A regional education authority is tendering for small camera-view quadcopters for its flying and repair courses. Students fly them by radio through goggles, indoors and over grass, crash them often and mend them at the bench. The product is a light open-frame ("toothpick") quadcopter, supplied ready to fly except for the battery and the radio.

Colleges already stock batteries, motors, boards and cameras in the common hobby sizes, so the craft must accept these. Repairs must need only hand tools. A knock on the nose should not land on the lens. Use is dry, at 0 to 35 °C, with dust and cut grass. Price counts: this is a middle-priced product.

The maker is a small model and instrument workshop. It has mills, a router, lathes, saws, presses, a laser, sheet bending, several kinds of printer and board assembly, and outside moulders, casters, platers and catalogue suppliers. Its router has no extraction for carbon or glass dust.

| Need | Target or limit |
|---|---|
| Yearly volume | 500 |
| Rotors | four, 112 mm on the diagonal, 2.5 inch (65 mm) propellers |
| Supply | 11.1 V, XT30 plug, 150 W steady at most |
| Battery carried | 45 g, 63 x 16 x 21 mm |
| Mass without battery | 65 g at most |
| Room, propellers turning, no battery | 175 wide x 160 long x 70 mm high |
| Static thrust | at least 4 times flying weight |
| Motor mount | four M2 on a 9 mm circle |
| Board mounts | M2, 16 and 20 mm square, and 25.5 mm turned 45° |
| Camera | 14 mm wide, M2 in its sides; tilt at least 15° to 40° |
| Lens | behind a guard at every tilt |
| Crash | an arm bears 100 N at its motor, up or down |
| Access to the boards | four screws at most |
| Video | 5.8 GHz, 25 mW at most |

The designer's answer:

**What the numbers ask for**

I take 63 g for the craft. With the 45 g battery it flies at 108 g, so each rotor holds 27 g in a hover and must reach 108 g for the thrust target. Crashes load the frame far more than flight does. Full thrust is 1.2 N a motor, against the 100 N asked of an arm. For an upside-down landing I assume 100 times the flying weight, 0.108 kg x 981 m/s² = 106 N.

Positions below are from the plate's centre, +x to the craft's left and +y to the tail. Heights are above the plate's top face.

**Keeping the blades off the nose**

| Choice | Option | Result |
|---|---|---|
| Rotor layout | square, 79.2 mm sides | the disc's inner edge is 39.6 - 32.5 = 7.1 mm from the centreline, so a nose about 9 mm to a side leaves the blades no clearance |
| | **wide: 90 mm front, 85 mm rear, rows 70 mm apart** | inner edge at 12.5 mm, about 3 mm clear of the nose; front and rear discs pass 5 mm apart |
| Arms | single, 8 x 3 mm | 100 N sideways bends it with 100 x 31/(3 x 8²/6) = 97 MPa |
| | **two slim members that meet at the motor, at the front 31° apart** | 100 N sideways puts 100/sin 31° = 194 N along one of them, about 17 MPa |
| Frame | bolted arms | eight bolts and nuts add about 3 g, and the joints can work loose |
| | **one plate** | no joints, but a broken arm costs the whole plate |
| Cover | closed shell | needs over 24 mm of width round 21 mm boards |
| | **open-sided arch, about 20 mm wide** | the boards stand out at the sides and their plugs stay in reach |

**One plate, and the sheet it is cut from**

The plate is 3 mm thick and 108 x 91 mm over its horns. An M2 x 5 motor screw then enters the motor by 2 mm and stops 1 mm short of the windings.

A front arm has members 4.1 and 3.9 mm wide, so its section modulus is 8 x 3²/6 = 12 mm³. The motor sits 31 mm outside the body. A rear arm reaches further, 39 mm, on members 4.6 and 4.9 mm wide, and comes out up to 6% weaker. Full thrust gives 1.2 x 31/12 = 3 MPa.

- Aluminium would weigh 23 g, against 12 g in phenolic or 13.5 g in carbon, and take the craft to 72.5 g, over the mass limit.
- Carbon laminate is strongest, but our router may not cut it.
- Phenolic laminate can be routed here, does not conduct, and does not shade the aerials, but at 150 MPa an arm breaks at 150 x 12/31 = 58 N at best.

I model the plate in phenolic, which is too weak to release: I expect 29 to 50 N, because the two members do not share the load evenly. The outline is sized for 3K carbon laminate. At 600 MPa an arm breaks at 600 x 12/31 = 232 N at best, and with the same uneven sharing it bears 115 to 200 N. With members a fifth narrower it would be 92 to 160 N, which can fall short. An outside cutter who works carbon to our drawing has still to be found, and an arm of that plate loaded to 100 N up and down. Carbon conducts, shades the aerials and rings higher, so insulation, radio range and gyro must be checked with it.

**Turning the propellers**

A motor of 8000 rpm/V gives 60/(2π x 8000) = 1.19 mN m an ampere: 3.9 mN m at its rated 3.3 A and 7.2 at its 6 A peak. I estimate that a propeller needs 5.8 to 6.7 mN m at 42,000 rpm, for about 120 g of thrust. Two 1.5 x 4 x 2 mm ball bearings carry each shaft.

Four motors at 3.3 A draw 13.2 A, or 147 W. The peak is 24 A, within the plug's 30 A. The speed controller is rated at 12 A a motor. The motors are cooled by their own propellers' wash and must not be loaded without it.

**Three boards on four screws**

M2 x 25 screws rise through the plate on the 16 mm square. They carry the speed controller, the flight controller and the video transmitter on silicone sleeves. The upper gaps are 4.7 mm, because two 1.8 mm sockets face each other there. The 20 mm holes leave only 0.6 mm of plate between them and the 16 mm ones. Both standards are asked for, so this stays.

**A head that lifts off whole**

The canopy carries the camera and the receiver, and at its tail the antenna holder. Two M2 bolts hold its nose. At the tail an M3 post, 20 mm tall, is screwed to the plate from below. The fin overhangs the upper tail screw, so that screw is held with an angle key while the hexagonal post is driven onto it from below. Afterwards the head comes off by three screws, once the video whip is pulled from its socket.

The cheeks leave 14.1 mm for the 14 mm camera, and its side screws pull them in. The camera weighs 2.7 g and its centre of mass is about 3 mm from the pivot. A 100 g knock therefore turns it with 8 mN m, against some 20 mN m of friction by estimate. Lugs stop the tilt at 10° and 45°.

**Battery and aerials**

The battery lies under the plate on a 2 mm pad, 0.8 mm clear of the screw heads. An 8 mm strap passes through two slots beside the pad. The receiver's aerials run up two flexible tubes, 34° apart, that pass more than 12 mm above the rear discs.

**Pieces and how they are made**

| Piece | Material | Process | What that asks of the shape |
|---|---|---|---|
| Main plate | phenolic laminate; carbon for release | routed in one set-up; carbon by an outside cutter | inside corners of 1.1 mm or more for a 2 mm cutter |
| Canopy | PA12 | nylon powder printing | open sides that let the powder out |
| Antenna holder | PA12 | nylon powder printing | bores open at both ends |
| Rear post | aluminium 6061-T6 | turned from hexagon bar | a thread from each end |
| Battery pad | EPDM | die cut | rounded corners |
| Antenna tubes | TPU | cut from extruded tube | plain ends |
| Spacers | silicone | cut from extruded tube | plain ends |
| Flight controller | FR4 | etched, placed, reflowed | the 16 mm mount |

At 500 a year a canopy mould would be spread over few pieces, and the camera lugs would need side cores. Motors, propellers, camera, radio modules, speed controller, strap, caps and screws are bought.

**Wires**

Three 26 AWG wires run in a braid along one member of each arm. The battery lead is 18 AWG and leaves between the rear discs, so the user must secure it to the pack. The camera and receiver leads have slack folded over the top board, and the head can be plugged in 30 mm above its seat.

**Assembly and service**

1. Fit the pad, strap, stack screws, foot nuts and lowest silicone sleeves to the plate.
2. Solder the motor wires, capacitor and battery lead to the speed controller on the bench, then lay it on the plate.
3. Screw on the motors from below and stack the other boards.
4. Build the head on the bench, plug in its leads, lower it, fasten it and press the video whip into its socket.
5. Fit the propellers last.

**Check against the brief**

| Target | Verdict |
|---|---|
| 500 a year | suits these processes; not costed, so a middle price isn't shown: carbon cutting, printing and bench soldering must be priced before we tender |
| 112 mm diagonal, 65 mm propellers | met: √(87.5² + 70²) = 112 mm |
| 11.1 V, XT30, 150 W | met with nothing to spare at 11.1 V: 147 W for the motors, 2 to 3 W for boards and camera; missed on a full pack, where 13.2 A x 12.6 V = 166 W. The flight controller holds back only at 24 A, so it also needs a steady limit of about 11.6 A, which isn't in the model yet |
| Battery 45 g | met: the strap is 125 mm long, the way round plate, pad and pack about 84 mm |
| 65 g | to be tested: 60.5 g of pieces, with the carbon plate, and about 2.5 g of wires make 63 g, which leaves only 2 g, so the first craft must be weighed |
| 175 x 160 x 70 mm | met: 155 x 142 x 59 mm, with the plug laid aft |
| Thrust 4 times weight | to be tested; estimate 4 x 120/108 = 4.4, and only in bursts, since it takes more than the motors' rated 3.9 mN m |
| Motor and board mounts | met for the motors and the 16 and 20 mm squares; to be tested for the 25.5 mm one: a 26 mm battery pad would cover its rear hole, so the pad is 22 mm long and ends 1.2 mm short of that screw's head, but a board must be tried there, since the head passes the post screw's by only 0.2 mm |
| Camera tilt 15° to 40° | met: 10° to 45°; the camera's M2 side screws fit, but powder printing can miss the bay's 0.1 mm of play, so its width must be gauged |
| Lens behind a guard | met: the rim lies about 1.3 mm behind the collar's face at 10° and 2.7 mm at 33°; a collar 3 mm lower would leave it 1.7 mm proud at 10°. The picture must be checked for the collar's edge at each tilt, since that lies only about 45° below the lens's axis at 10° and 60° to its sides at 33° |
| Arm 100 N | missed in phenolic: 58 N at best; by the sum above a carbon plate bears 115 to 200 N at a front arm, and up to 6% less at a rear one |
| Four screws | met: three |
| Video 25 mW | met by the module's rating |
| Hand tools only | missed for a change of motor or speed controller: their wires are soldered |
| 0 to 35 °C, dust, cut grass | to be tested: boards and motors lie open |

Other weak spots:

- The phenolic arms should first ring at 135 to 210 Hz, which the rotors pass through on the way to hover speed. Carbon arms, at 50 GPa against about 8, should ring √(50/8) = 2.5 times as high, at 335 to 530 Hz. That begins right above the hover speed of 42,000 x √(27/120) = 19,900 rpm, or 332 Hz. The gyro must be checked for this in a hover and in a full climb; if it shows, the flight controller must be given a filter at the arms' frequency, since wider members would still ring within the rotors' range, which ends at 700 Hz.
- The motor supply has no fuse, as is usual on such craft, since one that opens in flight drops them. Only the flight controller's feed has one, of 0.5 A. A short after a crash or a poor repair could start a fire, so our instructions must order the pack to be unplugged after every crash, and first connected through a current limiter after every repair. The hazard itself stays open.
- Aerials 34° apart cover each other's blind directions only in part, so reception must be tried from all round and the tubes spread wider if it drops.
- The fin is too weak for an upside-down landing on its tip alone: 106 N acts 7.7 mm beyond a neck 4.2 mm deep and 2.5 mm thick, which gives 106 x 7.7/(2.5 x 4.2²/6) = 111 MPa, against about 48 MPa for printed PA12. It must be made deeper and thicker there, then tested.

To the buyer: the model that follows has the phenolic plate, and we will not release the craft until a carbon one has borne its 100 N. May your colleges use a soldering iron to change a motor or speed controller? If they may not, plugs that bear a motor's 6 A have to be found and given room on the arms, and a speed controller supplied with its battery lead and capacitor on. The model has no such plugs. And do you accept a motor supply without a fuse? If not, one that carries the 24 A peak has to be found for the battery lead.

design.py (build123d, millimetres) builds the pieces and their assembly, and ends with product, the parts list, where each made piece names the folder of its shop programs. Its other words: bodies: what moves as one, the first standing still; joins: how the copies of a body hold; joints: a tree, each at 0 in the pose drawn; holds_by: the pair that keeps a setting, or hand, or load; stops: copies that meet at the end of a range; cables: drawn only; order: each copy with the way it comes from, and how far; show: about six seconds of the product at work; in_place: wound, tied or threaded where it sits; carries: the load of its use; yearly: how many are made in a year; spec: the ratings, loads, sizes and flows of such a product; drives: what moves each axis; tools: tool points with their payload; balances: it walks, flies, swims or balances. Part 1 of 2:

FILE: design.py
"""A 2.5 inch toothpick quadcopter. +x is its left side, the nose points to -y."""
import functools
import math

from build123d import *


# Screws
M2, M2_CLEAR, M2_PITCH = 2, 2.2, 0.4
M3, M3_CLEAR, M3_PITCH = 3, 3.2, 0.5
HEAD_H = 1.2  # of the M2 button heads
NUT_FLATS, NUT_H, LOCK_COLLAR = 4, 1.6, 0.6
MOTOR_SCREW_L, PROP_SCREW_L, CAMERA_SCREW_L, EAR_BOLT_L, STACK_SCREW_L = 5, 6, 5, 8, 25  # M2 lengths
POST_SCREW_L, TAIL_SCREW_L = 8, 10  # M3 lengths

# Battery seat: the pack lies lengthwise on a pad that keeps it off the screw heads, in a strap round the plate's middle
PAD, PAD_Y, PAD_CORNER = (12, 22, 2), 1, 2  # it ends short of the rear screw of the 25.5 mount
STRAP_W, STRAP_T, STRAP_PITCH, STRAP_TURNS = 8, 0.7, 0.8, 3  # with no pack in it the strap is wound up on itself
STRAP_ROLL = STRAP_TURNS * STRAP_PITCH

# Main plate. Heights in the sections below count from its top face.
PLATE_T = 3
PLATE_LAMINATE = "3K carbon laminate"  # what the outline is sized for: with 600 MPa and 50 GPa an arm bears 115 to 200 N
PLATE_CHAMFER = 0.3
BELLY = STRAP_ROLL + PAD[2]
DECK = BELLY + PLATE_T
FRONT_MOTOR, REAR_MOTOR = (45, -35), (42.5, 35)  # 112 on the diagonal
FRONT_LEADS, REAR_LEADS = 135, 220  # the way in which each motor's wires leave it
MOTOR_PCD, MOTOR_RELIEF = 9, 4.2  # 11xx motor mount: four M2 on a 9 mm circle
STACK_PITCH, WIDE_PITCH, WHOOP_PITCH = 16, 20, 25.5  # the three standard board mounts
WHOOP_Y = -3  # the 25.5 mount is turned 45 degrees and uses the side tabs
EAR = (11.8, -32.4)
POST_Y = 20
PLATE_SLOTS = [(-12, 11.6), (-17, 9.4), (-26.5, 9.4)]  # y, length
SLOT_W = 3
STRAP_SLOT_X, STRAP_SLOT_L = (PAD[0] + SLOT_W) / 2, STRAP_W + SLOT_W  # either side of the pad, under the boards
# Half outlines as x, y, corner radius
PLATE_EDGE = [
    (5.5, -32, 3), (11.5, -35.5, 3), (16.5, -33.7, 8), (37, -33.7, 6), (41.9, -39.9, 5), (40.3, -44.6, 0.6),
    (51.7, -39.2, 3.5), (51.2, -32.2, 1.1), (54.7, -31.6, 0.5), (48.4, -26.1, 0.5), (43.6, -27.9, 4), (13, -9.4, 1.2),
    (13, -5.2, 1.1), (20.3, -5.2, 2.1), (20.3, -0.8, 2.1), (13, -0.8, 1.1), (13, 7, 2), (38.3, 28.7, 6),
    (44.2, 28.3, 3), (52, 32.8, 0.5), (48.8, 34.2, 1.1), (49.4, 40.8, 3.5), (36.8, 47.2, 0.7), (37.8, 42, 5),
    (35.5, 38.5, 4), (4.2, 27.6, 1.5), (2.6, 30.5, 2.2),
]
FRONT_BAY = [(8.4, -11.3, 2.5), (8.6, -23, 12), (14, -29.8, 5), (38.7, -29.8, 1.2)]
REAR_BAY = [(5.1, 23, 2.6), (5.8, 16, 6), (11, 11.8, 2), (35.2, 32.6, 1.7)]

# Canopy
WALL = 1.6
# Sections of the arch: crest y, crest height, angle of the section, half width and drop of the shoulder, half width of the flank
ARCH = [
    (-36.3, -1, 0, 8.6, 5.3, 10.2), (-36.6, 5, 2, 8.6, 5.2, 10.0), (-35.6, 11.5, 14, 8.5, 4.7, 9.6),
    (-32.4, 18.1, 31, 8.5, 3.4, 9.4), (-27.6, 23.5, 49, 8.4, 2.5, 9.3), (-21.2, 26.9, 69, 8.3, 2.0, 9.2),
    (-14, 28.0, 85, 8.0, 1.8, 9.0), (-6.5, 28.0, 91, 7.5, 1.7, 8.6), (1, 27.3, 93, 7.0, 1.7, 8.1),
    (8.5, 26.2, 93, 6.6, 1.8, 7.7), (15.5, 25.3, 91, 6.3, 1.9, 7.4), (22.5, 25.2, 90, 6.0, 2.2, 7.1),
    (30, 25.9, 90, 5.4, 2.8, 6.6),
]
ARCH_DEPTH = 14  # of the flanks, before the open side is cut
# Sections of the raised spine: y, top, half width, depth
SPINE = [
    (-22.5, 27.9, 5.2, 2.8), (-18, 29.1, 4.4, 2.8), (-11, 29.2, 4.0, 2.5), (-3, 28.8, 3.9, 2.5), (5, 27.9, 3.7, 2.4),
    (12, 26.9, 3.5, 2.4), (20, 26.4, 3.2, 2.5), (28, 26.8, 2.2, 2.5), (33.5, 27.2, 1.6, 2.0), (36.2, 27.1, 0.9, 1.2),
]
# The open side as y, height, corner radius, and the tail in plan as x, y, corner radius
SIDE_EDGE = [(-26.4, 0, 0), (-26.4, 9, 8), (-21.8, 14.5, 4), (-18.4, 21, 8), (-11.3, 24, 14), (3, 23.5, 60), (20.4, 20.5, 0), (22, 22.8, 2), (30.5, 25, 0)]
TAIL_PLAN = [(8.5, 19.8, 0), (4.2, 24, 6), (1.4, 30.5, 0)]
HOOD_AT, HOOD_TILT = (-31.4, 21.6), 39  # the collar round the lens, whose rim stays behind it at every tilt
HOOD_OPEN, HOOD_WALL, HOOD_CROWN = (13, 22.4), 1.6, 1.8
HOOD_DEPTH, HOOD_EDGE = 8, 0.6
HOOD_FLARE = [(HOOD_CROWN + 0.5, 0, -0.2), (-3, 0.25, 0.3), (-HOOD_DEPTH, 0.9, 2)]  # level, flare across and along
FIN_TAPER = [(28, 3.8), (50, 2)]  # height and thickness at its roots and at its tip
FIN_EDGE, FIN_BLEND, SPINE_BLEND = 0.7, 1.1, 1
FIN = [(-12.5, 27.2, 0), (10.6, 44.9, 50), (25.4, 53.1, 0.8), (14.8, 42.4, 25), (9.4, 33.5, 10), (10.2, 25.6, 0)]
FIN_WINDOW = [(-4.8, 30.4, 0.4), (11.2, 42.4, 0.4), (7.5, 35.5, 12), (7, 29.2, 0.6)]
EAR_D, EAR_T, NUT_ROOM = 5.2, 2.8, 6.4  # a 4 mm nut driver, 6 across, comes straight down on each nut
GUSSET_AT, GUSSET_R, GUSSET_H, GUSSET_BLEND = (7.3, -30.9), 3.8, 14, 1
PIVOT = (-23.8, 13.6)  # camera axis: y, height
BAY_W, CHEEK_W, LOBE_D = 14.1, 19, 5.4  # bay for a 14 mm nano camera
STOP_GAP, STOP_ARM, STOP_REACH = 11.2, 3.4, 5.3  # tilt stops on the cheeks, behind the lens
TAIL_SEAT, TAIL_RECESS, TAIL_BOSS = 25.2, 6.2, 7.4
RECEIVER_AT, RECEIVER_SEAT = -3, 24.5  # flat land under the roof

# Rear post and antenna holder
POST_FLATS, POST_L, POST_THREAD, POST_CHAMFER = 4.5, 20, 7, 0.1  # a hexagon, driven onto the tail screw from below
POST_D = POST_FLATS / math.cos(math.radians(30))
HOLDER_TOP, HOLDER_FOOT, HOLDER_PLAY = 22.5, 9.5, 0.4
TUBE_FOOT, TUBE_SPREAD, TUBE_LEAN = (4.4, 17.6, 14), 17, 44
TUBE_D, TUBE_WALL, TUBE_L = 3, 0.5, 52.5
SOCKET_D, SOCKET_L, SOCKET_FLOOR, AERIAL_HOLE = 5.4, 6, 1, 1.6
SOCKET_GRIP, BARB, BARB_RAMP, BARB_DEPTHS = 0.1, 0.2, 1, (1.8, 3.6)  # each socket is tight, and two rings in it bite 0.5 on the diameter
CAP_D, CAP_L, CAP_RIM = 4.7, 13.8, 0.4
CAP_BORE, CAP_DEPTH = 2.7, 11.8  # stretched over the tube
WHIP_FOOT, WHIP_LEAN = (0, 26.8, 10), 43
WHIP_SLEEVE, WHIP_TIP = (3.8, 19.5), (2.8, 33.3)  # diameter, length from the foot
WHIP_SOCKET_D, WHIP_SOCKET_L, WHIP_SLIT = 5.8, 5, 1.1

# Motor 1103
BELL_D, MOTOR_H, SHAFT_D = 14, 10, 1.5
SHAFT_ABOVE, SHAFT_BELOW = 3.4, 0.6  # it ends inside the propeller's hub, under the screw heads
BASE_D, BASE_H, FOOT_D, BASE_RING_T = 13.4, 2.4, 3.4, 0.9
BEARING_D, BEARING_W, BEARING_AT = 4, 2, (0.3, 5.4)  # 681X
TUBE_OF_BASE = (5, 7.4)  # diameter, height
STATOR_D, STATOR_H, STATOR_Z, TEETH = 11, 3, 3.7, 9
YOKE_D, TOOTH_W, TIP_T, SLOT_GAP = 6.2, 1.1, 0.5, 0.9
COIL_OVER = 0.7  # end turns, which stay 1 above the screw tips
RING_Z, RING_H, RING_T = 3.1, 4.3, 0.7  # the ring carries the magnets and their flux
POLES, AIR_GAP, MAGNET_H, MAGNET_BOND = 12, 0.15, 3.4, 0.05
VENTS = 8
BELL_HUB_T = 2.3  # tapped for the propeller screws

# Propeller 65 mm, two blades; hub for a 1.5 mm shaft and two M2 screws 5 mm apart
PROP_D, HUB_D, HUB_H, LOBE_H, HUB_LOBE_D, PROP_SCREWS = 65, 7.4, 3.6, 4, 4.4, 5
PROP_BORE, PROP_DRAFT, BLADE_Z = 1.55, 1, 2.1
CAMBER, CAMBER_AT, TRAILING_EDGE = 0.05, 0.4, 0.12  # shares of the chord, and the thickness of the edge
# Blade sections: radius, chord, pitch angle, thickness; the root flares into the hub
BLADE = [
    (2, 5.4, 24, 1.7), (5.6, 5.7, 26, 1.1), (9, 6.7, 25, 0.85), (13, 7.5, 21, 0.7), (17, 7.7, 18, 0.6),
    (21, 7.4, 16, 0.55), (25, 6.6, 14, 0.5), (29, 5.2, 13, 0.4), (PROP_D / 2, 3.3, 12, 0.3),
]

# Camera, in its own frame: x is the pivot, it looks along -y
CAMERA_W, CAMERA_FRONT, CAMERA_BACK, CAMERA_RISE = 14, 2.8, 5, 2
CAMERA_THREAD, CAMERA_SOCKET = 3, (7, 3.6)
LENS_D, LENS_FRONT, LENS_L, BARREL_D, BARREL_IN = 11.6, 9, 3.4, 8, 2.5
CAMERA_TILT, TILT_LIMITS = 33, (10, 45)

# Board stack
BOARD_W, BOARD_T = 21, 1
SPACER_D, SPACER_BORE, SHORT_SPACER, TALL_SPACER = 4.4, 2.1, 2.5, 4.7
SHORT_FREE, TALL_FREE = 2.9, 5.3  # as cut, before the lock nuts squeeze them
ESC_Z = NUT_H + SHORT_SPACER
FC_Z = ESC_Z + BOARD_T + TALL_SPACER
VTX_Z = FC_Z + BOARD_T + TALL_SPACER
STACK_TOP = VTX_Z + BOARD_T + SHORT_SPACER
ESC_WING, ESC_TAIL = (23.4, 13), (11.4, 13.8)  # width, length of the motor pad strip; width, end of the battery tab
MOTOR_PAD, MOTOR_PAD_PITCH, SOLDER = (2, 1.4), 2, 0.2  # the tinned pads wrap round the edge
TRANSISTOR, TRANSISTOR_X, TRANSISTOR_PITCH = (3, 3, 0.8), 7.6, 3.6
BATTERY_HOLE, BATTERY_HOLE_D = (3.9, 11.9), 1.5  # the leads are soldered through the board
CAPACITOR_HOLE, CAPACITOR_HOLE_D = (1.2, 12.4), 0.8
USB_Y = 1.3
BUTTON, BUTTON_AT = (3, 2, 0.4), (8.2, -4.7)
SOCKET_OUT, SOCKET_H, CORE_PITCH = 10.1, 1.8, 0.8  # mouth, height and pitch of the JST SUR sockets
VTX_NOTCH = 8.6
FILTER_ROWS = [(3.8, -2.6), (5.5, -2.6), (7.2, -2.6)]
VIDEO_JACK_AT = (-4.2, 7.6)
RECEIVER, AERIAL_JACK_X = (10, 15, 0.8), 3.7

# Capacitor, battery plug, wire sleeves
CAN_D, CAN_L, CAN_AT = 8, 9, (28.6, 4.1)
LEG_D, LEG_SLEEVE, LEG_PITCH = 0.6, 1.2, 3.5
PLUG_AT, PLUG_TURN, PLUG_DIP, PLUG_ROLL = (13.8, 63.8, 8.6), -20, 7, 14
PLUG, PLUG_PITCH = (10.2, 9.2, 5.2), 5  # XT30U
LEAD_D, LEAD_SLEEVE, LEAD_SLEEVE_L = 2.2, 2.9, 10.5  # 18 AWG, with heat-shrink over its joint
BRAID, BRAID_BORE, BRAID_L = (4, 2.2), (3.2, 1.3), 20
CUFF_BORE = (2.8, 0.9)  # 6.6 round the three wires, where the tube would shrink to 5.0
CUFF_T, CUFF_TAPER = 0.25, 1.5
SHORT_CUFF, SHORT_LAP, LONG_CUFF, LONG_LAP = 4.5, 1.5, 11, 3.5
TAPE = (14, BRAID[0] - BRAID[1], CUFF_T)  # between the braid and its arm
FRONT_LOOM, REAR_LOOM = (13, -11.4, -32.5), (12.8, 10, 40)  # x, y of the inner end, direction
LOOM_Z = BRAID[1] / 2 + CUFF_T

UP = (Align.CENTER, Align.CENTER, Align.MIN)
DOWN = (Align.CENTER, Align.CENTER, Align.MAX)
SIDES = (1, -1)


def rounded_outline(corners):
    """A face through corners (x, y, radius); radius 0 leaves a corner sharp."""
    marks = []
    for before, (x, y, radius), after in zip([corners[-1], *corners], corners, [*corners[1:], corners[0]]):
        corner = Vector(x, y)
        back, on = ((Vector(p[:2]) - corner).normalized() for p in (before, after))
        half = math.radians(back.get_angle(on)) / 2
        reach = radius / math.tan(half)
        crown = corner + (back + on).normalized() * radius * (1 / math.sin(half) - 1)
        marks.append((corner + back * reach, crown, corner + on * reach))
    edges = []
    for (start, crown, end), following in zip(marks, [*marks[1:], marks[0]]):
        if (end - start).length > 1e-6:
            edges.append(Edge.make_three_point_arc(start, crown, end))
        edges.append(Edge.make_line(end, following[0]))
    face = Face(Wire(edges))
    return face if face.normal_at().Z > 0 else -face


def mirrored(corners):
    return [(-x, y, radius) for x, y, radius in reversed(corners)]


def square(pitch):
    return [(sx * pitch / 2, sy * pitch / 2) for sx in SIDES for sy in SIDES]


def polar(centre, radius, angle):
    return (centre[0] + radius * math.cos(math.radians(angle)), centre[1] + radius * math.sin(math.radians(angle)))


def sided(side, angle):
    """A direction on the left side, or its mirror image on the right."""
    return angle if side > 0 else 180 - angle


# Rotors: name, centre, direction of the leads, blade angle, sense (1 is anticlockwise from above)
ROTORS = [
    ("front left", FRONT_MOTOR, FRONT_LEADS, 57, 1),
    ("rear left", REAR_MOTOR, REAR_LEADS, 85, -1),
    ("rear right", (-REAR_MOTOR[0], REAR_MOTOR[1]), sided(-1, REAR_LEADS), 94, 1),
    ("front right", (-FRONT_MOTOR[0], FRONT_MOTOR[1]), sided(-1, FRONT_LEADS), 123, -1),
]
MOTOR_HOLES = [polar(centre, MOTOR_PCD / 2, leads + 45 + 90 * k) for _, centre, leads, *_ in ROTORS for k in range(4)]
EAR_HOLES = [(side * EAR[0], EAR[1]) for side in SIDES]
WHOOP_HOLES = [polar((0, WHOOP_Y), WHOOP_PITCH / math.sqrt(2), 90 * k) for k in range(4)]
PLATE_HOLES = {
    M2_CLEAR: [*MOTOR_HOLES, *EAR_HOLES, *square(STACK_PITCH), *square(WIDE_PITCH), *WHOOP_HOLES],
    M3_CLEAR: [(0, POST_Y)],
    MOTOR_RELIEF: [rotor[1] for rotor in ROTORS],
}


# ---------------------------------------------------------------- frame
def make_main_plate():
    with BuildPart() as plate:
        with BuildSketch():
            add(rounded_outline(PLATE_EDGE + mirrored(PLATE_EDGE)))
            for bay in (FRONT_BAY, REAR_BAY, mirrored(FRONT_BAY), mirrored(REAR_BAY)):
                add(rounded_outline(bay), mode=Mode.SUBTRACT)
            with GridLocations(2 * STRAP_SLOT_X, 1, 2, 1):
                SlotOverall(STRAP_SLOT_L, SLOT_W, rotation=90, mode=Mode.SUBTRACT)
            for y, length in PLATE_SLOTS:
                with Locations((0, y)):
                    SlotOverall(length, SLOT_W, mode=Mode.SUBTRACT)
        extrude(amount=-PLATE_T)
        chamfer(plate.edges().group_by(Axis.Z)[-1], PLATE_CHAMFER)
        for diameter, places in PLATE_HOLES.items():
            with Locations(*places):
                Hole(diameter / 2)
    return plate.part


def make_battery_pad():
    with BuildPart() as pad:
        with BuildSketch():
            RectangleRounded(*PAD[:2], PAD_CORNER)
        extrude(amount=PAD[2])
    return pad.part


def make_battery_strap():
    """Hook-and-loop tape, threaded through the two slots and wound round plate and pad."""
    width, height = PAD[0], PLATE_T + PAD[2]
    with BuildPart() as strap:
        with BuildSketch(Plane.XZ):
            with Locations((0, -height / 2)):
                for turn in range(STRAP_TURNS, 0, -1):
                    for out, mode in ((turn * STRAP_PITCH, Mode.ADD), (turn * STRAP_PITCH - STRAP_T, Mode.SUBTRACT)):
                        RectangleRounded(width + 2 * out, height + 2 * out, out, mode=mode)
            with Locations((0, -height)):
                Rectangle(width / 2, STRAP_ROLL, align=(Align.CENTER, Align.MAX))  # where hooks and loops are pressed together
        extrude(amount=STRAP_W / 2, both=True)
    return strap.part


def arch_section(row, inset):
    """A crowned roof between two flanks, inset from the outside of the canopy."""
    y, height, angle, shoulder, drop, flank = row
    inward = Vector(0, math.cos(math.radians(angle)), -math.sin(math.radians(angle)))

    def at(across, depth):
        return Vector(across, y, height) + inward * depth

    shoulder, drop, flank, depth = shoulder - 0.85 * inset, drop + 0.7 * inset, flank - inset, ARCH_DEPTH + inset
    edges = [Edge.make_three_point_arc(at(-shoulder, drop), at(0, inset), at(shoulder, drop))]
    for side in SIDES:
        knee = at(side * flank, drop + 4)
        edges += [Edge.make_tangent_arc(knee, -inward, at(side * shoulder, drop)), Edge.make_line(knee, at(side * flank, depth))]
    return Wire([*edges, Edge.make_line(at(flank, depth), at(-flank, depth))])


def spine_section(y, top, half, depth):
    """A low crown on two sloping sides."""
    edge, crown = 0.86 * half, 0.13 * half
    left, right = Vector(-edge, y, top - crown), Vector(edge, y, top - crown)
    feet = [Vector(side * half * 1.08, y, top - depth) for side in SIDES]
    return Wire([Edge.make_three_point_arc(left, (0, y, top), right), Edge.make_line(right, feet[0]), Edge.make_line(*feet), Edge.make_line(feet[1], left)])


def hood_plane():
    tilt = math.radians(HOOD_TILT)
    return Plane((0, *HOOD_AT), x_dir=(1, 0, 0), z_dir=(0, -math.cos(tilt), math.sin(tilt)))


def canopy_hood():
    """The flared collar that guards the lens, with a crowned face."""
    width, length = (size + 2 * HOOD_WALL for size in HOOD_OPEN)
    radius = (HOOD_OPEN[1] ** 2 / 4 + HOOD_CROWN**2) / (2 * HOOD_CROWN)
    with BuildPart() as hood:
        for level, across, along in HOOD_FLARE:
            with BuildSketch(hood_plane().offset(level)):
                SlotOverall(length + 2 * along, width + 2 * across, rotation=90)
        loft()
        with Locations(hood_plane().offset(HOOD_CROWN - radius)):
            Cylinder(radius, 2 * width, rotation=(0, 90, 0), mode=Mode.INTERSECT)
        fillet(max(hood.faces().filter_by(GeomType.CYLINDER), key=lambda face: face.area).edges(), HOOD_EDGE)
    return hood.part


def canopy_fin():
    """Thickest at its two roots, which take the bending of an upside-down landing."""
    (low, root), (high, tip) = FIN_TAPER
    heights = [corner[1] for corner in FIN]
    flank = [((root + (tip - root) * (z - low) / (high - low)) / 2, z, 0) for z in (min(heights) - 1, max(heights))]
    with BuildPart() as fin:
        with BuildSketch(Plane.YZ):
            add(rounded_outline(FIN))
            add(rounded_outline(FIN_WINDOW), mode=Mode.SUBTRACT)
        extrude(amount=root, both=True)
        with BuildSketch(Plane.XZ):
            add(rounded_outline(flank + mirrored(flank)))
        extrude(amount=high, both=True, mode=Mode.INTERSECT)
        buried = max(heights[0], heights[-1]) + 0.01
        flanks = fin.faces().sort_by(SortBy.AREA)[-2:]
        fillet([edge for edge in flanks.edges() if edge.bounding_box().max.Z > buried], FIN_EDGE)
    return fin.part


def blended(body, feature, radius):
    """A feature grown out of a body, with a fillet at its root."""
    with BuildPart() as part:
        add(body)
        add(feature)
        fillet(new_edges(body, feature, combined=part.part), radius)
    return part.part


def stop_section():
    """A ridge whose two faces are the front of the camera's case at its lowest and highest tilt."""
    low, high = TILT_LIMITS

    def at(tilt, ahead, above):
        return Vector(*PIVOT) + Vector(-ahead, above).rotate(Axis.Z, -tilt)

    ridge, back = CAMERA_FRONT * math.tan(math.radians(high - low) / 2), math.sqrt(STOP_REACH**2 - STOP_ARM**2)
    places = [(low, CAMERA_FRONT, ridge), (low, CAMERA_FRONT, STOP_ARM), (low, back, STOP_ARM), ((low + high) / 2, STOP_REACH, 0), (high, back, -STOP_ARM), (high, CAMERA_FRONT, -STOP_ARM)]
    return [at(*place) for place in places]


@functools.cache
def make_canopy():
    spine = Solid.make_loft([spine_section(*row) for row in SPINE])
    outside = blended(blended(Solid.make_loft([arch_section(row, 0) for row in ARCH]), spine, SPINE_BLEND), canopy_fin(), FIN_BLEND)
    hood = canopy_hood()
    inside = Solid.make_loft([arch_section(row, WALL) for row in ARCH])
    far = 40
    with BuildPart() as canopy:
        add(outside.split(Plane.XY))
        # gussets that run out of the flanks down to the ears
        for side in SIDES:
            with Locations((side * GUSSET_AT[0], GUSSET_AT[1])):
                Cone(GUSSET_R, 0, GUSSET_H, rotation=(0, 0, sided(side, 150)), align=UP)
            fillet([edge for edge in canopy.edges(Select.NEW) if edge.center().Z > 1], GUSSET_BLEND)
        with BuildSketch(Plane.YZ):
            add(rounded_outline([(-far, 0, 0), *SIDE_EDGE, (far, SIDE_EDGE[-1][1], 0), (far, -5, 0), (-far, -5, 0)]))
        extrude(amount=far, both=True, mode=Mode.SUBTRACT)
        with BuildSketch():
            add(rounded_outline([*TAIL_PLAN, *mirrored(TAIL_PLAN), (-far, TAIL_PLAN[0][1], 0), (-far, far, 0), (far, far, 0), (far, TAIL_PLAN[0][1], 0)]))
        extrude(amount=far, mode=Mode.SUBTRACT)
        add(spine)  # its end is the tail's spike
        add(hood)
        # ears for the front bolts
        with BuildSketch():
            for side in SIDES:
                SlotCenterPoint((side * (EAR[0] - 2), EAR[1] + 1), (side * EAR[0], EAR[1]), EAR_D)
        extrude(amount=EAR_T)
        add(inside.split(Plane.XZ.offset(-POST_Y)), mode=Mode.SUBTRACT)
        with BuildSketch(hood_plane().offset(-HOOD_DEPTH - 1)):
            SlotOverall(HOOD_OPEN[1], HOOD_OPEN[0], rotation=90)
        extrude(amount=2 * HOOD_DEPTH, mode=Mode.SUBTRACT)
        # cheeks that clamp the camera
        for side in SIDES:
            with BuildSketch(Plane.YZ.offset(side * BAY_W / 2)):
                with Locations(PIVOT):
                    Circle(LOBE_D / 2)
            extrude(amount=side * (CHEEK_W - BAY_W) / 2)
        with Locations((0, *PIVOT)):
            Cylinder(M2_CLEAR / 2, far, rotation=(0, 90, 0), mode=Mode.SUBTRACT)
        # the camera's case meets these lugs at both ends of its tilt
        for side in SIDES:
            with BuildSketch(Plane.YZ.offset(side * STOP_GAP / 2)):
                Polygon(*stop_section(), align=None)
            extrude(amount=side * (CHEEK_W - WALL - STOP_GAP) / 2, dir=(1, 0, 0))
        with Locations((0, RECEIVER_AT, RECEIVER_SEAT)):
            Box(RECEIVER[0] - 3, RECEIVER[1] - 3, WALL + 0.9, align=UP)
        with Locations((0, POST_Y, HOLDER_TOP)):
            Cylinder(TAIL_BOSS / 2, TAIL_SEAT - HOLDER_TOP - 0.6, align=UP)
            Cylinder(TAIL_BOSS / 2 + HOLDER_PLAY, 3, align=DOWN, mode=Mode.SUBTRACT)
        with Locations((0, POST_Y, TAIL_SEAT + 3)):
            CounterBoreHole(M3_CLEAR / 2, TAIL_RECESS / 2, 3, depth=10)
        with Locations(*[(*place, EAR_T) for place in EAR_HOLES]):
            Cylinder(NUT_ROOM / 2, far, align=UP, mode=Mode.SUBTRACT)
            Cylinder(M2_CLEAR / 2, 2 * EAR_T + 2, mode=Mode.SUBTRACT)
    return canopy.part


def make_rear_post():
    with BuildPart() as post:
        with BuildSketch():
            RegularPolygon(POST_D / 2, 6)
        extrude(amount=POST_L)
        with BuildSketch(Plane.XZ):
            face, lead_in = POST_FLATS / 2 - POST_CHAMFER, 1
            Polygon((0, 0), (face, 0), (face + lead_in, lead_in), (face + lead_in, POST_L - lead_in), (face, POST_L), (0, POST_L), align=None)
        revolve(axis=Axis.Z, mode=Mode.INTERSECT)
        Hole((M3 - M3_PITCH) / 2)
        Cylinder(M3 / 2, POST_THREAD, align=UP, mode=Mode.SUBTRACT)
        with Locations((0, 0, POST_L)):
            Cylinder(M3 / 2, POST_THREAD, align=DOWN, mode=Mode.SUBTRACT)
    return post.part


def tube_place(side):
    """The foot of an antenna tube, with z along the tube."""
    return Pos(side * TUBE_FOOT[0], *TUBE_FOOT[1:]) * Rot(-TUBE_LEAN, side * TUBE_SPREAD, 0)


WHIP_PLACE = Pos(*WHIP_FOOT) * Rot(-WHIP_LEAN, 0, 0)
SOCKETS = [*((tube_place(side), SOCKET_D, SOCKET_L, TUBE_D) for side in SIDES), (WHIP_PLACE, WHIP_SOCKET_D, WHIP_SOCKET_L, WHIP_SLEEVE[0])]


def barbed_bore(diameter, length):
    """The room in a socket: a lead-in, barbs that ramp inward and hold against a pull, and the aerial's hole in the floor."""
    wall, below = (diameter - SOCKET_GRIP) / 2, -SOCKET_FLOOR - 1
    barbs = [corner for depth in BARB_DEPTHS for corner in ((wall, length - depth + BARB_RAMP), (wall - BARB, length - depth), (wall - BARB, length - depth - 0.3), (wall, length - depth - 0.3))]
    with BuildPart() as bore:
        with BuildSketch(Plane.XZ):
            Polygon((0, length), (wall + 0.3, length), (wall, length - 0.3), *barbs, (wall, 0), (AERIAL_HOLE / 2, 0), (AERIAL_HOLE / 2, below), (0, below), align=None)
        revolve(axis=Axis.Z)
    return bore.part


def make_antenna_holder():
    """A cap on the rear post, with sockets for the two tubes and the video whip."""
    bores = [place * barbed_bore(bore, length) for place, _, length, bore in SOCKETS]
    with BuildPart() as holder:
        with Locations((0, POST_Y, HOLDER_FOOT)):
            Cylinder(TAIL_BOSS / 2, HOLDER_TOP - HOLDER_FOOT, align=UP)
        with BuildSketch(Plane.YZ):  # web to the whip's socket
            y, z = WHIP_FOOT[1:]
            Polygon((POST_Y, z + 0.5), (y, z + 0.5), (y + 2, z + 4), (POST_Y, z + 8), align=None)
        extrude(amount=1.2, both=True)
        for place, outer, length, bore in SOCKETS:
            with Locations(place * Pos(0, 0, -SOCKET_FLOOR)):
                Cylinder(outer / 2, length + SOCKET_FLOOR, align=UP)
        add(bores, mode=Mode.SUBTRACT)
        # the whip's lead is laid in through this slit, since its plug passes no hole
        with Locations(WHIP_PLACE * Pos(0, 0, -SOCKET_FLOOR)):
            Box(WHIP_SOCKET_D / 2 + 0.1, WHIP_SLIT, WHIP_SOCKET_L + SOCKET_FLOOR, align=(Align.MAX, Align.CENTER, Align.MIN), mode=Mode.SUBTRACT)
        # the capacitor lies between this hollow and the plate's tail
        with Locations(Plane((0, CAN_AT[0] - HOLDER_PLAY, CAN_AT[1]), z_dir=(0, 1, 0))):
            Cylinder(CAN_D / 2 + HOLDER_PLAY / 2, CAN_L, align=UP, mode=Mode.SUBTRACT)
        with Locations(Pos(0, POST_Y, HOLDER_FOOT) * Rot(180, 0, 0)):
            bore = POST_D + HOLDER_PLAY
            CounterSinkHole(bore / 2, bore / 2 + 0.3, depth=POST_L - HOLDER_FOOT, counter_sink_angle=90)
            Hole(M3_CLEAR / 2)
    return holder.part


def ring(outer, bore, height, z=0):
    with BuildPart() as part:
        with BuildSketch(Plane.XY.offset(z)):
            Circle(outer / 2)
            Circle(bore / 2, mode=Mode.SUBTRACT)
        extrude(amount=height)
    return part.part


def make_antenna_tube():
    return ring(TUBE_D, TUBE_D - 2 * TUBE_WALL, TUBE_L)


def make_tube_cap():
    bore, shoulder = CAP_BORE / 2, (CAP_D / 2 - 0.1, CAP_L - 0.8 * CAP_D)
    with BuildPart() as cap:
        with BuildSketch(Plane.XZ):
            with BuildLine():
                Polyline((0, CAP_L), (0, CAP_DEPTH), (bore, CAP_DEPTH), (bore, 0.3), (bore + 0.25, 0), (CAP_D / 2 - 0.3, 0), (CAP_D / 2, CAP_RIM), shoulder)
                Spline(shoulder, (0, CAP_L), tangents=[(0, 1), (-1, 0)], tangent_scalars=(1.4, 0.8))
            make_face()
        revolve(axis=Axis.Z)
    return cap.part


# ---------------------------------------------------------------- propellers (bought)
def blade_plane(radius, pitch):
    """The plane of a blade section, with x toward the leading edge of an anticlockwise blade."""
    return Plane((radius, 0, BLADE_Z), x_dir=(0, math.cos(math.radians(pitch)), math.sin(math.radians(pitch))), z_dir=(1, 0, 0))


def blade_section(radius, chord, pitch, thickness):
    """A cambered NACA four-digit aerofoil with a round nose and a thin trailing edge."""
    def at(step):
        aft = step**2
        half = 5 * thickness * (0.2969 * abs(step) - 0.126 * aft - 0.3516 * aft**2 + 0.2843 * aft**3 - 0.1036 * aft**4) + aft * TRAILING_EDGE / 2
        mean = CAMBER * chord * (0.4 - ((aft - CAMBER_AT) / (CAMBER_AT if aft < CAMBER_AT else 1 - CAMBER_AT)) ** 2)
        return Vector(chord * (0.5 - aft), mean + math.copysign(half, step))

    steps = [k / 7 for k in range(-7, 8)]
    return blade_plane(radius, pitch) * Wire([Edge.make_spline([at(step) for step in steps], parameters=steps), Edge.make_line(at(1), at(-1))])


def drafted_boss(diameter, height):
    """A hub boss that narrows both ways from the mould's parting."""
    slope = math.tan(math.radians(PROP_DRAFT))
    with BuildPart() as boss:
        with BuildSketch(Plane.XZ):
            Polygon((0, 0), (diameter / 2 - slope * BLADE_Z, 0), (diameter / 2, BLADE_Z), (diameter / 2 - slope * (height - BLADE_Z), height), (0, height), align=None)
        revolve(axis=Axis.Z)
        fillet(boss.edges().group_by(Axis.Z)[-1], 0.4)
    return boss.part


@functools.cache
def make_propeller_ccw():
    blade = Solid.make_loft([blade_section(*row) for row in BLADE])
    hub, lobe = drafted_boss(HUB_D, HUB_H), drafted_boss(HUB_LOBE_D, LOBE_H)
    with BuildPart() as propeller:
        add(hub)
        add(drafted_boss(HUB_LOBE_D - 1, LOBE_H))
        with PolarLocations(PROP_SCREWS / 2, 2):
            add(lobe)
        with PolarLocations(0, 2):
            add(blade)
        Hole(PROP_BORE / 2)
        with PolarLocations(PROP_SCREWS / 2, 2):
            Hole(M2_CLEAR / 2)
    return propeller.part


def make_propeller_cw():
    with BuildPart() as propeller:
        add(mirror(make_propeller_ccw(), Plane.XZ, mode=Mode.PRIVATE))
    return propeller.part


# ---------------------------------------------------------------- motor (bought): z = 0 is its mounting face, its wires leave along +x
def make_motor_base():
    with BuildPart() as base:
        with Locations((0, 0, BASE_H)):
            Cylinder(BASE_D / 2, BASE_RING_T, align=DOWN)
        with Locations((BASE_D / 2, 0, BASE_H)):
            Box(BASE_D - YOKE_D, 3.4, BASE_H, mode=Mode.SUBTRACT)  # way for the three wires
        with BuildSketch():
            for angle in (45, 135):
                SlotCenterToCenter(MOTOR_PCD, FOOT_D, rotation=angle)
        extrude(amount=BASE_H)
        Cylinder(YOKE_D / 2 - 0.1, STATOR_Z, align=UP)
        Cylinder(TUBE_OF_BASE[0] / 2, TUBE_OF_BASE[1], align=UP)
        Hole(BEARING_D / 2 - 0.35)
        Cylinder(BEARING_D / 2, BEARING_AT[0] + BEARING_W, align=UP, mode=Mode.SUBTRACT)
        with Locations((0, 0, BEARING_AT[1])):
            Cylinder(BEARING_D / 2, BEARING_W, align=UP, mode=Mode.SUBTRACT)
        with PolarLocations(MOTOR_PCD / 2, 4, 45):
            Hole(M2 / 2)
    return base.part


def make_motor_stator():
    with BuildPart() as stator:
        with BuildSketch(Plane.XY.offset(STATOR_Z)):
            Circle(STATOR_D / 2)
            Circle(STATOR_D / 2 - TIP_T, mode=Mode.SUBTRACT)
            with PolarLocations(STATOR_D / 2, TEETH, 180 / TEETH):
                Rectangle(4 * TIP_T, SLOT_GAP, mode=Mode.SUBTRACT)
            with PolarLocations((STATOR_D - TIP_T) / 4, TEETH):
                Rectangle((STATOR_D - TIP_T) / 2, TOOTH_W)
            Circle(YOKE_D / 2)
            Circle(TUBE_OF_BASE[0] / 2, mode=Mode.SUBTRACT)
        extrude(amount=STATOR_H)
    return stator.part


def make_motor_winding():
    inner, outer = YOKE_D / 2 + 0.05, STATOR_D / 2 - TIP_T - 0.25
    middle = STATOR_Z + STATOR_H / 2
    with BuildPart() as coil:
        for radius, width in ((inner, 2.1), (outer, 3.0)):
            with BuildSketch(Plane.YZ.offset(radius)):
                with Locations((0, middle)):
                    RectangleRounded(width, STATOR_H + 2 * COIL_OVER, 0.9)
        loft()
        fillet(coil.faces().sort_by(Axis.X)[-1].edges(), 0.3)
        with Locations((0, 0, middle)):
            Box(STATOR_D, TOOTH_W, STATOR_H, mode=Mode.SUBTRACT)
    with BuildPart() as winding:
        with PolarLocations(0, TEETH):
            add(coil.part)
        add(ring(YOKE_D + 1.2, YOKE_D + 0.6, 0.3, STATOR_Z - 0.4))  # links between the coils
    return winding.part


def make_bearing_outer_ring():
    with BuildPart() as outer:
        add(ring(BEARING_D, 3.3, BEARING_W))
        add(ring(3.4, 2.2, BEARING_W - 0.3, 0.15))  # balls between two shields
    return outer.part


def make_bearing_inner_ring():
    return ring(2.15, SHAFT_D, BEARING_W)


def make_motor_bell():
    rim, top = BELL_D / 2, RING_Z + RING_H
    with BuildPart() as bell:
        with BuildSketch(Plane.XZ):
            Polygon(
                (SHAFT_D / 2, TUBE_OF_BASE[1]), (1.05, TUBE_OF_BASE[1]), (1.05, MOTOR_H - BELL_HUB_T), (HUB_D / 2, MOTOR_H - BELL_HUB_T), (HUB_D / 2 + 0.4, MOTOR_H - 1.3),
                (rim - 0.9, top + 0.5), (rim - 0.9, top), (rim, top), (rim, top + 0.6), (HUB_D / 2 + 0.9, MOTOR_H - 0.6), (HUB_D / 2, MOTOR_H - 0.4),
                (HUB_D / 2, MOTOR_H), (SHAFT_D / 2, MOTOR_H), align=None,
            )
        revolve(axis=Axis.Z)
        with BuildSketch(Plane.XY.offset(top + 0.25)):
            with PolarLocations(0, VENTS, 180 / VENTS):
                add(rounded_outline([(4, -0.9, 0.7), (rim - 0.55, -1.9, 0.8), (rim - 0.55, 1.9, 0.8), (4, 0.9, 0.7)]))
        extrude(amount=MOTOR_H, mode=Mode.SUBTRACT)
        with PolarLocations(PROP_SCREWS / 2, 2):
            Hole(M2 / 2)
    return bell.part


def make_motor_ring():
    return ring(BELL_D, BELL_D - 2 * RING_T, RING_H, RING_Z)


def make_motor_magnets():
    outer = BELL_D - 2 * RING_T
    backs = outer - 2 * MAGNET_BOND
    with BuildPart() as magnets:
        with BuildSketch(Plane.XY.offset(STATOR_Z + (STATOR_H - MAGNET_H) / 2)):
            Circle(backs / 2)
            with PolarLocations(STATOR_D / 2, POLES):
                Rectangle(3, 0.5, mode=Mode.SUBTRACT)
            Circle(STATOR_D / 2 + AIR_GAP, mode=Mode.SUBTRACT)
        extrude(amount=MAGNET_H)
        add(ring(outer, backs, MAGNET_H, STATOR_Z + (STATOR_H - MAGNET_H) / 2))  # their bed of glue
    return magnets.part


def make_motor_shaft():
    with BuildPart() as shaft:
        with Locations((0, 0, -SHAFT_BELOW)):
            Cylinder(SHAFT_D / 2, SHAFT_BELOW + MOTOR_H + SHAFT_ABOVE, align=UP)
        chamfer(shaft.edges().filter_by(GeomType.CIRCLE), 0.15)
        add(ring(2, 1.2, BEARING_AT[0]), mode=Mode.SUBTRACT)
    return shaft.part


def make_motor_clip():
    with BuildPart() as clip:
        add(ring(2.9, 1.2, BEARING_AT[0]))
        with Locations((1.2, 0)):
            Box(2, 1, 1, mode=Mode.SUBTRACT)
    return clip.part


# ---------------------------------------------------------------- camera (bought)
def camera_plane(y):
    return Plane((0, y, CAMERA_RISE), x_dir=(1, 0, 0), z_dir=(0, -1, 0))


def make_camera_case():
    with BuildPart() as case:
        with BuildSketch(camera_plane(CAMERA_BACK)):
            RectangleRounded(CAMERA_W, CAMERA_W, 2.8)
        extrude(amount=CAMERA_BACK + CAMERA_FRONT)
        chamfer(case.faces().sort_by(Axis.Y)[0].edges(), 0.4)
        with Locations(camera_plane(-CAMERA_FRONT)):
            Cylinder(BARREL_D / 2 + 1, 1.2, align=UP)
            Cylinder(BARREL_D / 2, 2 * BARREL_IN, mode=Mode.SUBTRACT)
        for side in SIDES:
            with Locations(Plane.YZ.offset(side * CAMERA_W / 2)):
                Cylinder(M2 / 2, 2 * CAMERA_THREAD, mode=Mode.SUBTRACT)
    return case.part


def make_camera_lens():
    with BuildPart() as lens:
        with Locations(camera_plane(-LENS_FRONT)):
            Cylinder(LENS_D / 2, LENS_L, align=DOWN)
            chamfer(lens.edges().filter_by(GeomType.CIRCLE), 0.35)
            Cylinder(BARREL_D / 2, LENS_FRONT - CAMERA_FRONT + BARREL_IN, align=DOWN)
            Cylinder(LENS_D / 2 - 0.8, 0.8, align=DOWN, mode=Mode.SUBTRACT)
    return lens.part


def make_camera_glass():
    with BuildPart() as glass:
        with BuildSketch(Plane((0, 0.8 - LENS_FRONT, CAMERA_RISE), x_dir=(1, 0, 0), z_dir=(0, 0, -1))):
            with BuildLine():
                rim = LENS_D / 2 - 0.8
                Polyline((0, 0.9), (0, 0), (rim, 0), (rim, 0.5))
                ThreePointArc((rim, 0.5), (3.4, 0.85), (1.8, 1))
                Polyline((1.8, 1), (1.5, 0.75), (0, 0.9))
            make_face()
        revolve(axis=Axis((0, 0, CAMERA_RISE), (0, 1, 0)))
    return glass.part


def make_camera_socket():
    with BuildPart() as socket:
        with Locations((0, CAMERA_BACK, CAMERA_RISE + CAMERA_W / 2)):
            Box(CAMERA_SOCKET[0], SOCKET_H, CAMERA_SOCKET[1], align=(Align.CENTER, Align.MIN, Align.MAX))
    return socket.part


# ---------------------------------------------------------------- boards
def board_blank(*extras):
    """A board for the 16 x 16 M2 stack, with extra (x, y, width, length, mode) rectangles."""
    with BuildPart() as board:
        with BuildSketch() as outline:
            RectangleRounded(BOARD_W, BOARD_W, (BOARD_W - STACK_PITCH) / 2)
            for x, y, width, length, mode in extras:
                with Locations((x, y)):
                    RectangleRounded(width, length, 0.6, mode=mode)
        extrude(amount=BOARD_T)
        with Locations(*square(STACK_PITCH)):
            Hole(M2_CLEAR / 2)
    return board.part


def make_speed_controller():
    with BuildPart() as board:
        add(board_blank((0, 0, *ESC_WING, Mode.ADD), (0, ESC_TAIL[1] / 2, *ESC_TAIL, Mode.ADD)))
        with Locations(*[(side * CAPACITOR_HOLE[0], CAPACITOR_HOLE[1]) for side in SIDES]):
            Hole(CAPACITOR_HOLE_D / 2)
        with Locations(*[(side * BATTERY_HOLE[0], BATTERY_HOLE[1]) for side in SIDES]):
            Hole(BATTERY_HOLE_D / 2)
    return board.part


def make_bridge_parts():
    """One face of the speed controller: half-bridge transistors beside the pads, processors or gate drivers between them, on their film of solder mask."""
    with BuildPart() as parts:
        Box(2 * TRANSISTOR_X + TRANSISTOR[0], 2 * TRANSISTOR_PITCH + TRANSISTOR[1], 0.05, align=UP)
        with GridLocations(2 * TRANSISTOR_X, TRANSISTOR_PITCH, 2, 3):
            Box(*TRANSISTOR, align=UP)
        with GridLocations(5.4, 5.4, 2, 2):
            Box(4, 4, TRANSISTOR[2], align=UP)
    return parts.part


def make_motor_pad():
    """Its origin is on the board's edge, at its underside."""
    with BuildPart() as pad:
        with Locations((SOLDER, 0, -SOLDER)):
            Box(*MOTOR_PAD, BOARD_T + 2 * SOLDER, align=(Align.MAX, Align.CENTER, Align.MIN))
        fillet(pad.edges(), 0.75 * SOLDER)
        Box(MOTOR_PAD[0], MOTOR_PAD_PITCH, BOARD_T, align=(Align.MAX, Align.CENTER, Align.MIN), mode=Mode.SUBTRACT)
    return pad.part


def make_throttle_socket():
    with BuildPart() as socket:
        Box(7 * CORE_PITCH + 3, 3.3, SOCKET_H, align=(Align.CENTER, Align.MIN, Align.MIN))
    return socket.part


def make_flight_controller():
    return board_blank()


def make_boot_button():
    with BuildPart() as button:
        Box(*BUTTON, align=UP)
        Cylinder(0.8, BUTTON[2] + 0.2, align=UP)
        fillet(button.edges().group_by(Axis.Z)[-1], 0.15)
    return button.part


def make_video_board():
    with BuildPart() as board:
        add(board_blank((BOARD_W / 2, 0, BOARD_W - 2 * VTX_NOTCH, 10.6, Mode.SUBTRACT)))
    return board.part


def make_video_parts():
    """The transmitter's chips and small parts, on their film of solder mask."""
    with BuildPart() as parts:
        Box(2 * VTX_NOTCH - 1, 10.6, 0.05, align=UP)
        for x, y, *size in ((-0.5, 0, 6, 6, 0.9), (6, 2.8, 3, 3, 0.9), (-6, -2.5, 2.5, 3.2, 0.8), (-6, 2.5, 3, 3, 0.9)):
            with Locations((x, y)):
                Box(*size, align=UP)
    return parts.part


def make_video_terminals():
    """A row of small capacitors and resistors beside the transmitter's chips."""
    with BuildPart() as row:
        Box(0.25, 4.2, 0.08, align=UP)
        with GridLocations(1, 0.95, 1, 5):
            Box(1, 0.5, 0.45, align=UP)
    return row.part


def make_video_socket():
    with BuildPart() as socket:
        Box(3.3, 5.4, SOCKET_H, align=(Align.MIN, Align.CENTER, Align.MAX))
    return socket.part


def make_video_jack():
    """U.FL jack with the whip's plug on it."""
    with BuildPart() as jack:
        Box(2.6, 2.6, 0.4, align=UP)
        Cylinder(1, 2.2, align=UP)
        with Locations((0, 1.3, 1.4)):
            Cylinder(0.7, 2.6, rotation=(90, 0, 0))
    return jack.part


def make_receiver():
    with BuildPart() as receiver:
        Box(*RECEIVER, align=DOWN)
        fillet(receiver.edges().filter_by(Axis.Z), 0.8)
        for x, y, *size in ((0, -4, 5, 5, 0.9), (0, 1, 4, 3, 0.9), (0, RECEIVER[1] / 2 - 1.6, 5.2, 3.2, SOCKET_H)):
            with Locations((x, y, -RECEIVER[2])):
                Box(*size, align=DOWN)
        with Locations(*[(side * AERIAL_JACK_X, RECEIVER[1] / 2 - 1.1, -RECEIVER[2]) for side in SIDES]):
            Cylinder(1, 1.6, align=DOWN)  # U.FL jacks of the two aerials
    return receiver.part


def make_short_spacer():
    return ring(SPACER_D, SPACER_BORE, SHORT_FREE)


def make_tall_spacer():
    return ring(SPACER_D, SPACER_BORE, TALL_FREE)


# ---------------------------------------------------------------- other bought parts
def make_video_whip():
    with BuildPart() as whip:
        with BuildSketch(Plane.XZ):
            (thick, sleeve), (thin, length) = WHIP_SLEEVE, WHIP_TIP
            Polygon((0, 0), (thick / 2 - 0.5, 0), (thick / 2, 0.8), (thick / 2, sleeve - 1), (thin / 2, sleeve + 1.5), (thin / 2, length), (0, length), align=None)
        revolve(axis=Axis.Z)
    return whip.part


def make_capacitor_can():
    with BuildPart() as can:
        with Locations(Plane((0, *CAN_AT), z_dir=(0, 1, 0))):
            Cylinder(CAN_D / 2, CAN_L, align=UP)
            fillet(can.edges().filter_by(GeomType.CIRCLE), 0.6)
        with Locations(Plane((0, CAN_AT[0] + 1.8, CAN_AT[1]), z_dir=(0, 1, 0))):
            Torus(CAN_D / 2 + 0.3, 0.6, mode=Mode.SUBTRACT)
    return can.part


def make_capacitor_leg(side):
    """A sleeved leg, bent round the post and down into the speed controller."""
    x, y = CAPACITOR_HOLE
    high, clear = ESC_Z + BOARD_T + 2, POST_D / 2 + LEG_SLEEVE - 0.3
    with BuildPart() as leg:
        with BuildLine() as way:
            Spline((side * x, y, high - 0.8), (side * (x + 0.2), y + 1.4, high + 0.4), (side * clear, POST_Y, high - 1.2), (side * LEG_PITCH / 2, CAN_AT[0], CAN_AT[1]), tangents=[(0, 0, 1), (0, 1, 0)], tangent_scalars=(0.6, 1))
        with BuildSketch(Plane.XY.offset(high - 0.8)):
            with Locations((side * x, y)):
                Circle(LEG_SLEEVE / 2)
        sweep(path=way.line)
        with Locations((side * x, y, ESC_Z - 0.5)):
            Cylinder(LEG_D / 2, high - ESC_Z - 0.3, align=UP)
    return leg.part


def make_battery_plug():
    """XT30U male: its wires enter at y = 0 and its mouth faces +y."""
    width, length, height = PLUG
    with BuildPart() as plug:
        with BuildSketch(Plane.XZ):
            add(rounded_outline([(width / 2, -height / 2, 0.4), (width / 2, height / 2, 0.4), (-width / 2, height / 2, 2.2), (-width / 2, -height / 2, 2.2)]))
        extrude(amount=-length)
        for face, depth in ((length, -6), (0, 1)):
            with BuildSketch(Plane.XZ.offset(-face)):
                add(rounded_outline([(width / 2 - 0.6, 0.6 - height / 2, 0.2), (width / 2 - 0.6, height / 2 - 0.6, 0.2), (0.6 - width / 2, height / 2 - 0.6, 1.7), (0.6 - width / 2, 0.6 - height / 2, 1.7)]))
            extrude(amount=-depth, mode=Mode.SUBTRACT)
        with Locations(*[(0, y, side * height / 2) for y in (1.4, 2.6) for side in SIDES]):
            Box(width - 4.6, 0.5, 0.5, mode=Mode.SUBTRACT)  # finger grip
        with GridLocations(PLUG_PITCH, 1, 2, 1):
            Cylinder(1, 2 * length, rotation=(90, 0, 0), mode=Mode.SUBTRACT)
    return plug.part

def make_plug_pin():
    with BuildPart() as pin:
        Cylinder(1, PLUG[1] - 1, rotation=(-90, 0, 0), align=UP)
        fillet(pin.edges().sort_by(Axis.Y)[-1], 0.6)
    return pin.part


def make_plug_sleeve():
    return ring(LEAD_SLEEVE, LEAD_D, LEAD_SLEEVE_L)


def make_braid():
    with BuildPart() as braid:
        with BuildSketch(Plane.YZ):
            SlotOverall(*BRAID)
            SlotOverall(*BRAID_BORE, mode=Mode.SUBTRACT)
        extrude(amount=BRAID_L)
        with BuildSketch(Plane.XY.offset(BRAID[1] / 2 - 0.2)):  # the weave
            with Locations((BRAID_L / 2, 0)), GridLocations(1.9, 1, 8, 1):
                for angle in (40, -40):
                    Rectangle(6, 0.3, rotation=angle)
        extrude(amount=1, mode=Mode.SUBTRACT)
    return braid.part


def cuff(length, lap):
    """Heat-shrink that laps over the braid from x = 0 and closes on the wires beyond."""
    with BuildPart() as part:
        for along, inside in ((0, BRAID), (lap + 2 * CUFF_T, BRAID), (lap + 2 * CUFF_T + CUFF_TAPER, CUFF_BORE), (length, CUFF_BORE)):
            with BuildSketch(Plane.YZ.offset(along)):
                SlotOverall(*(size + 2 * CUFF_T for size in inside))
        loft(ruled=True)
        for depth, inside in ((length, CUFF_BORE), (lap, BRAID)):
            with BuildSketch(Plane.YZ):
                SlotOverall(*inside)
            extrude(amount=depth, mode=Mode.SUBTRACT)
    return part.part


def make_short_cuff():
    return cuff(SHORT_CUFF, SHORT_LAP)


def make_long_cuff():
    return cuff(LONG_CUFF, LONG_LAP)


def make_loom_tape():
    with BuildPart() as tape:
        Box(*TAPE, align=(Align.MIN, Align.CENTER, Align.MIN))
    return tape.part


def screw(diameter, length, head, height, key, domed):
    """Its origin is the middle of the face under the head; the shank points to -z."""
    with BuildPart() as part:
        Cylinder(diameter / 2, length, align=DOWN)
        chamfer(part.edges().group_by(Axis.Z)[0], 0.12 * diameter)
        with BuildSketch(Plane.XZ):
            with BuildLine():
                if domed:
                    Polyline((0.65 * key, height), (0, height), (0, 0), (head / 2, 0), (head / 2, 0.2 * height))
                    RadiusArc((head / 2, 0.2 * height), (0.65 * key, height), -0.55 * head)
                else:
                    Polyline((0, 0), (head / 2, 0), (head / 2, height - 0.2), (head / 2 - 0.2, height), (0, height), close=True)
            make_face()
        revolve(axis=Axis.Z)
        with BuildSketch(Plane.XY.offset(height)):
            RegularPolygon(key / 2, 6, major_radius=False)
        extrude(amount=-0.6 * height, mode=Mode.SUBTRACT)
    return part.part


def make_post_screw():
    return screw(M3, POST_SCREW_L, 6, HEAD_H - 0.2, 2, False)


def make_m2_button_screw(length):
    return screw(M2, length, 3.6, HEAD_H, 1.3, True)


def make_m3_button_screw(length):
    return screw(M3, length, 5.7, 1.65, 2, True)


def make_nut(collar=0):
    """M2 nut; a lock nut has a collar for its nylon ring."""
    with BuildPart() as nut:
        with BuildSketch():
            RegularPolygon(NUT_FLATS / 2, 6, major_radius=False)
        extrude(amount=NUT_H)
        with BuildSketch(Plane.XZ):
            face = NUT_FLATS / 2
            Polygon((0, 0), (face, 0), (face + 0.4, 0.3), (face + 0.4, NUT_H - 0.3), (face, NUT_H), (0, NUT_H), align=None)
        revolve(axis=Axis.Z, mode=Mode.INTERSECT)
        if collar:
            Cylinder(face - 0.1, NUT_H + collar, align=UP)
            fillet(nut.edges().group_by(Axis.Z)[-1], 0.3)
        Hole(M2 / 2)
    return nut.part


# ---------------------------------------------------------------- places
ON_DECK = Pos(0, 0, DECK)
FLIP = Rot(180, 0, 0)
STATOR_PLACES = [ON_DECK * Pos(*centre) * Rot(0, 0, leads) for _, centre, leads, *_ in ROTORS]
ROTOR_PLACES = [ON_DECK * Pos(*centre) * Rot(0, 0, angle) for _, centre, _, angle, _ in ROTORS]
CAMERA_PLACE = ON_DECK * Pos(0, *PIVOT) * Rot(-CAMERA_TILT, 0, 0)
PLUG_PLACE = ON_DECK * Pos(*PLUG_AT) * Rot(0, 0, PLUG_TURN) * Rot(-PLUG_DIP, PLUG_ROLL, 0)
LOOM_PLACES = [
    ON_DECK * Pos(side * x, y, LOOM_Z) * Rot(0, 0, sided(side, angle))
    for side, (x, y, angle) in ((1, FRONT_LOOM), (1, REAR_LOOM), (-1, REAR_LOOM), (-1, FRONT_LOOM))
]
BRAID_FROM = SHORT_CUFF - SHORT_LAP
LONG_CUFF_FROM = BRAID_FROM + BRAID_L - LONG_LAP
MOTOR_PAD_PLACES = [Rot(0, 0, turn) * Pos(ESC_WING[0] / 2, (k - 2.5) * MOTOR_PAD_PITCH, DECK + ESC_Z) for turn in (0, 180) for k in range(6)]


def under(place):
    """A screw that goes up through the plate."""
    return Pos(*place, BELLY) * FLIP


def on_columns(*heights):
    return [Pos(*column, DECK + height) for height in heights for column in square(STACK_PITCH)]


if __name__ == "__main__":
    base, stator, winding = make_motor_base(), make_motor_stator(), make_motor_winding()
    outer_ring, inner_ring = make_bearing_outer_ring(), make_bearing_inner_ring()
    bell, flux_ring, magnets, shaft, clip = make_motor_bell(), make_motor_ring(), make_motor_magnets(), make_motor_shaft(), make_motor_clip()
    propeller_ccw, propeller_cw = make_propeller_ccw(), make_propeller_cw()
    tube, cap, short_spacer, tall_spacer = make_antenna_tube(), make_tube_cap(), make_short_spacer(), make_tall_spacer()
    braid, short_cuff, long_cuff, plug_sleeve = make_braid(), make_short_cuff(), make_long_cuff(), make_plug_sleeve()
    motor_screw, stack_screw = make_m2_button_screw(MOTOR_SCREW_L), make_m2_button_screw(STACK_SCREW_L)
    ear_bolt, propeller_screw, camera_screw = make_m2_button_screw(EAR_BOLT_L), make_m2_button_screw(PROP_SCREW_L), make_m2_button_screw(CAMERA_SCREW_L)
    nut, lock_nut, pin, terminals = make_nut(), make_nut(LOCK_COLLAR), make_plug_pin(), make_video_terminals()
    tape, bridge_parts, motor_pad = make_loom_tape(), make_bridge_parts(), make_motor_pad()
    assembly = Compound(children=[
        ON_DECK * make_main_plate(),  # Main plate-1
        Pos(0, PAD_Y, STRAP_ROLL) * make_battery_pad(),  # Battery pad-1
        ON_DECK * make_battery_strap(),  # Battery strap-1
        ON_DECK * make_canopy(),  # Canopy-1
        Pos(0, POST_Y, DECK) * make_rear_post(),  # Rear post-1
        ON_DECK * make_antenna_holder(),  # Antenna holder-1
        *[ON_DECK * tube_place(side) * tube for side in SIDES],  # Antenna tube
        *[ON_DECK * tube_place(side) * Pos(0, 0, TUBE_L - CAP_DEPTH) * cap for side in SIDES],  # Tube cap
        ON_DECK * WHIP_PLACE * make_video_whip(),  # Video whip-1
        under((0, POST_Y)) * make_post_screw(),  # Post screw-1
        Pos(0, POST_Y, DECK + TAIL_SEAT) * make_m3_button_screw(TAIL_SCREW_L),  # Tail screw-1
        *[under(place) * ear_bolt for place in EAR_HOLES],  # Ear bolt
        *[Pos(*place, DECK + EAR_T) * nut for place in EAR_HOLES],  # Ear nut
        *[place * base for place in STATOR_PLACES],  # Motor base
        *[place * stator for place in STATOR_PLACES],  # Motor stator
        *[place * winding for place in STATOR_PLACES],  # Motor winding
        *[place * Pos(0, 0, z) * outer_ring for place in STATOR_PLACES for z in BEARING_AT],  # Bearing outer ring
        *[place * Pos(0, 0, z) * inner_ring for place in ROTOR_PLACES for z in BEARING_AT],  # Bearing inner ring
        *[place * bell for place in ROTOR_PLACES],  # Motor bell
        *[place * flux_ring for place in ROTOR_PLACES],  # Motor ring
        *[place * magnets for place in ROTOR_PLACES],  # Motor magnets
        *[place * shaft for place in ROTOR_PLACES],  # Motor shaft
        *[place * clip for place in ROTOR_PLACES],  # Motor clip
        *[under(place) * motor_screw for place in MOTOR_HOLES],  # Motor screw
        *[place * Pos(0, 0, MOTOR_H) * propeller_ccw for place in ROTOR_PLACES[0::2]],  # Propeller CCW
        *[place * Pos(0, 0, MOTOR_H) * propeller_cw for place in ROTOR_PLACES[1::2]],  # Propeller CW
        *[place * Pos(side * PROP_SCREWS / 2, 0, MOTOR_H + LOBE_H) * propeller_screw for place in ROTOR_PLACES for side in SIDES],  # Propeller screw
        *[under(place) * stack_screw for place in square(STACK_PITCH)],  # Stack screw
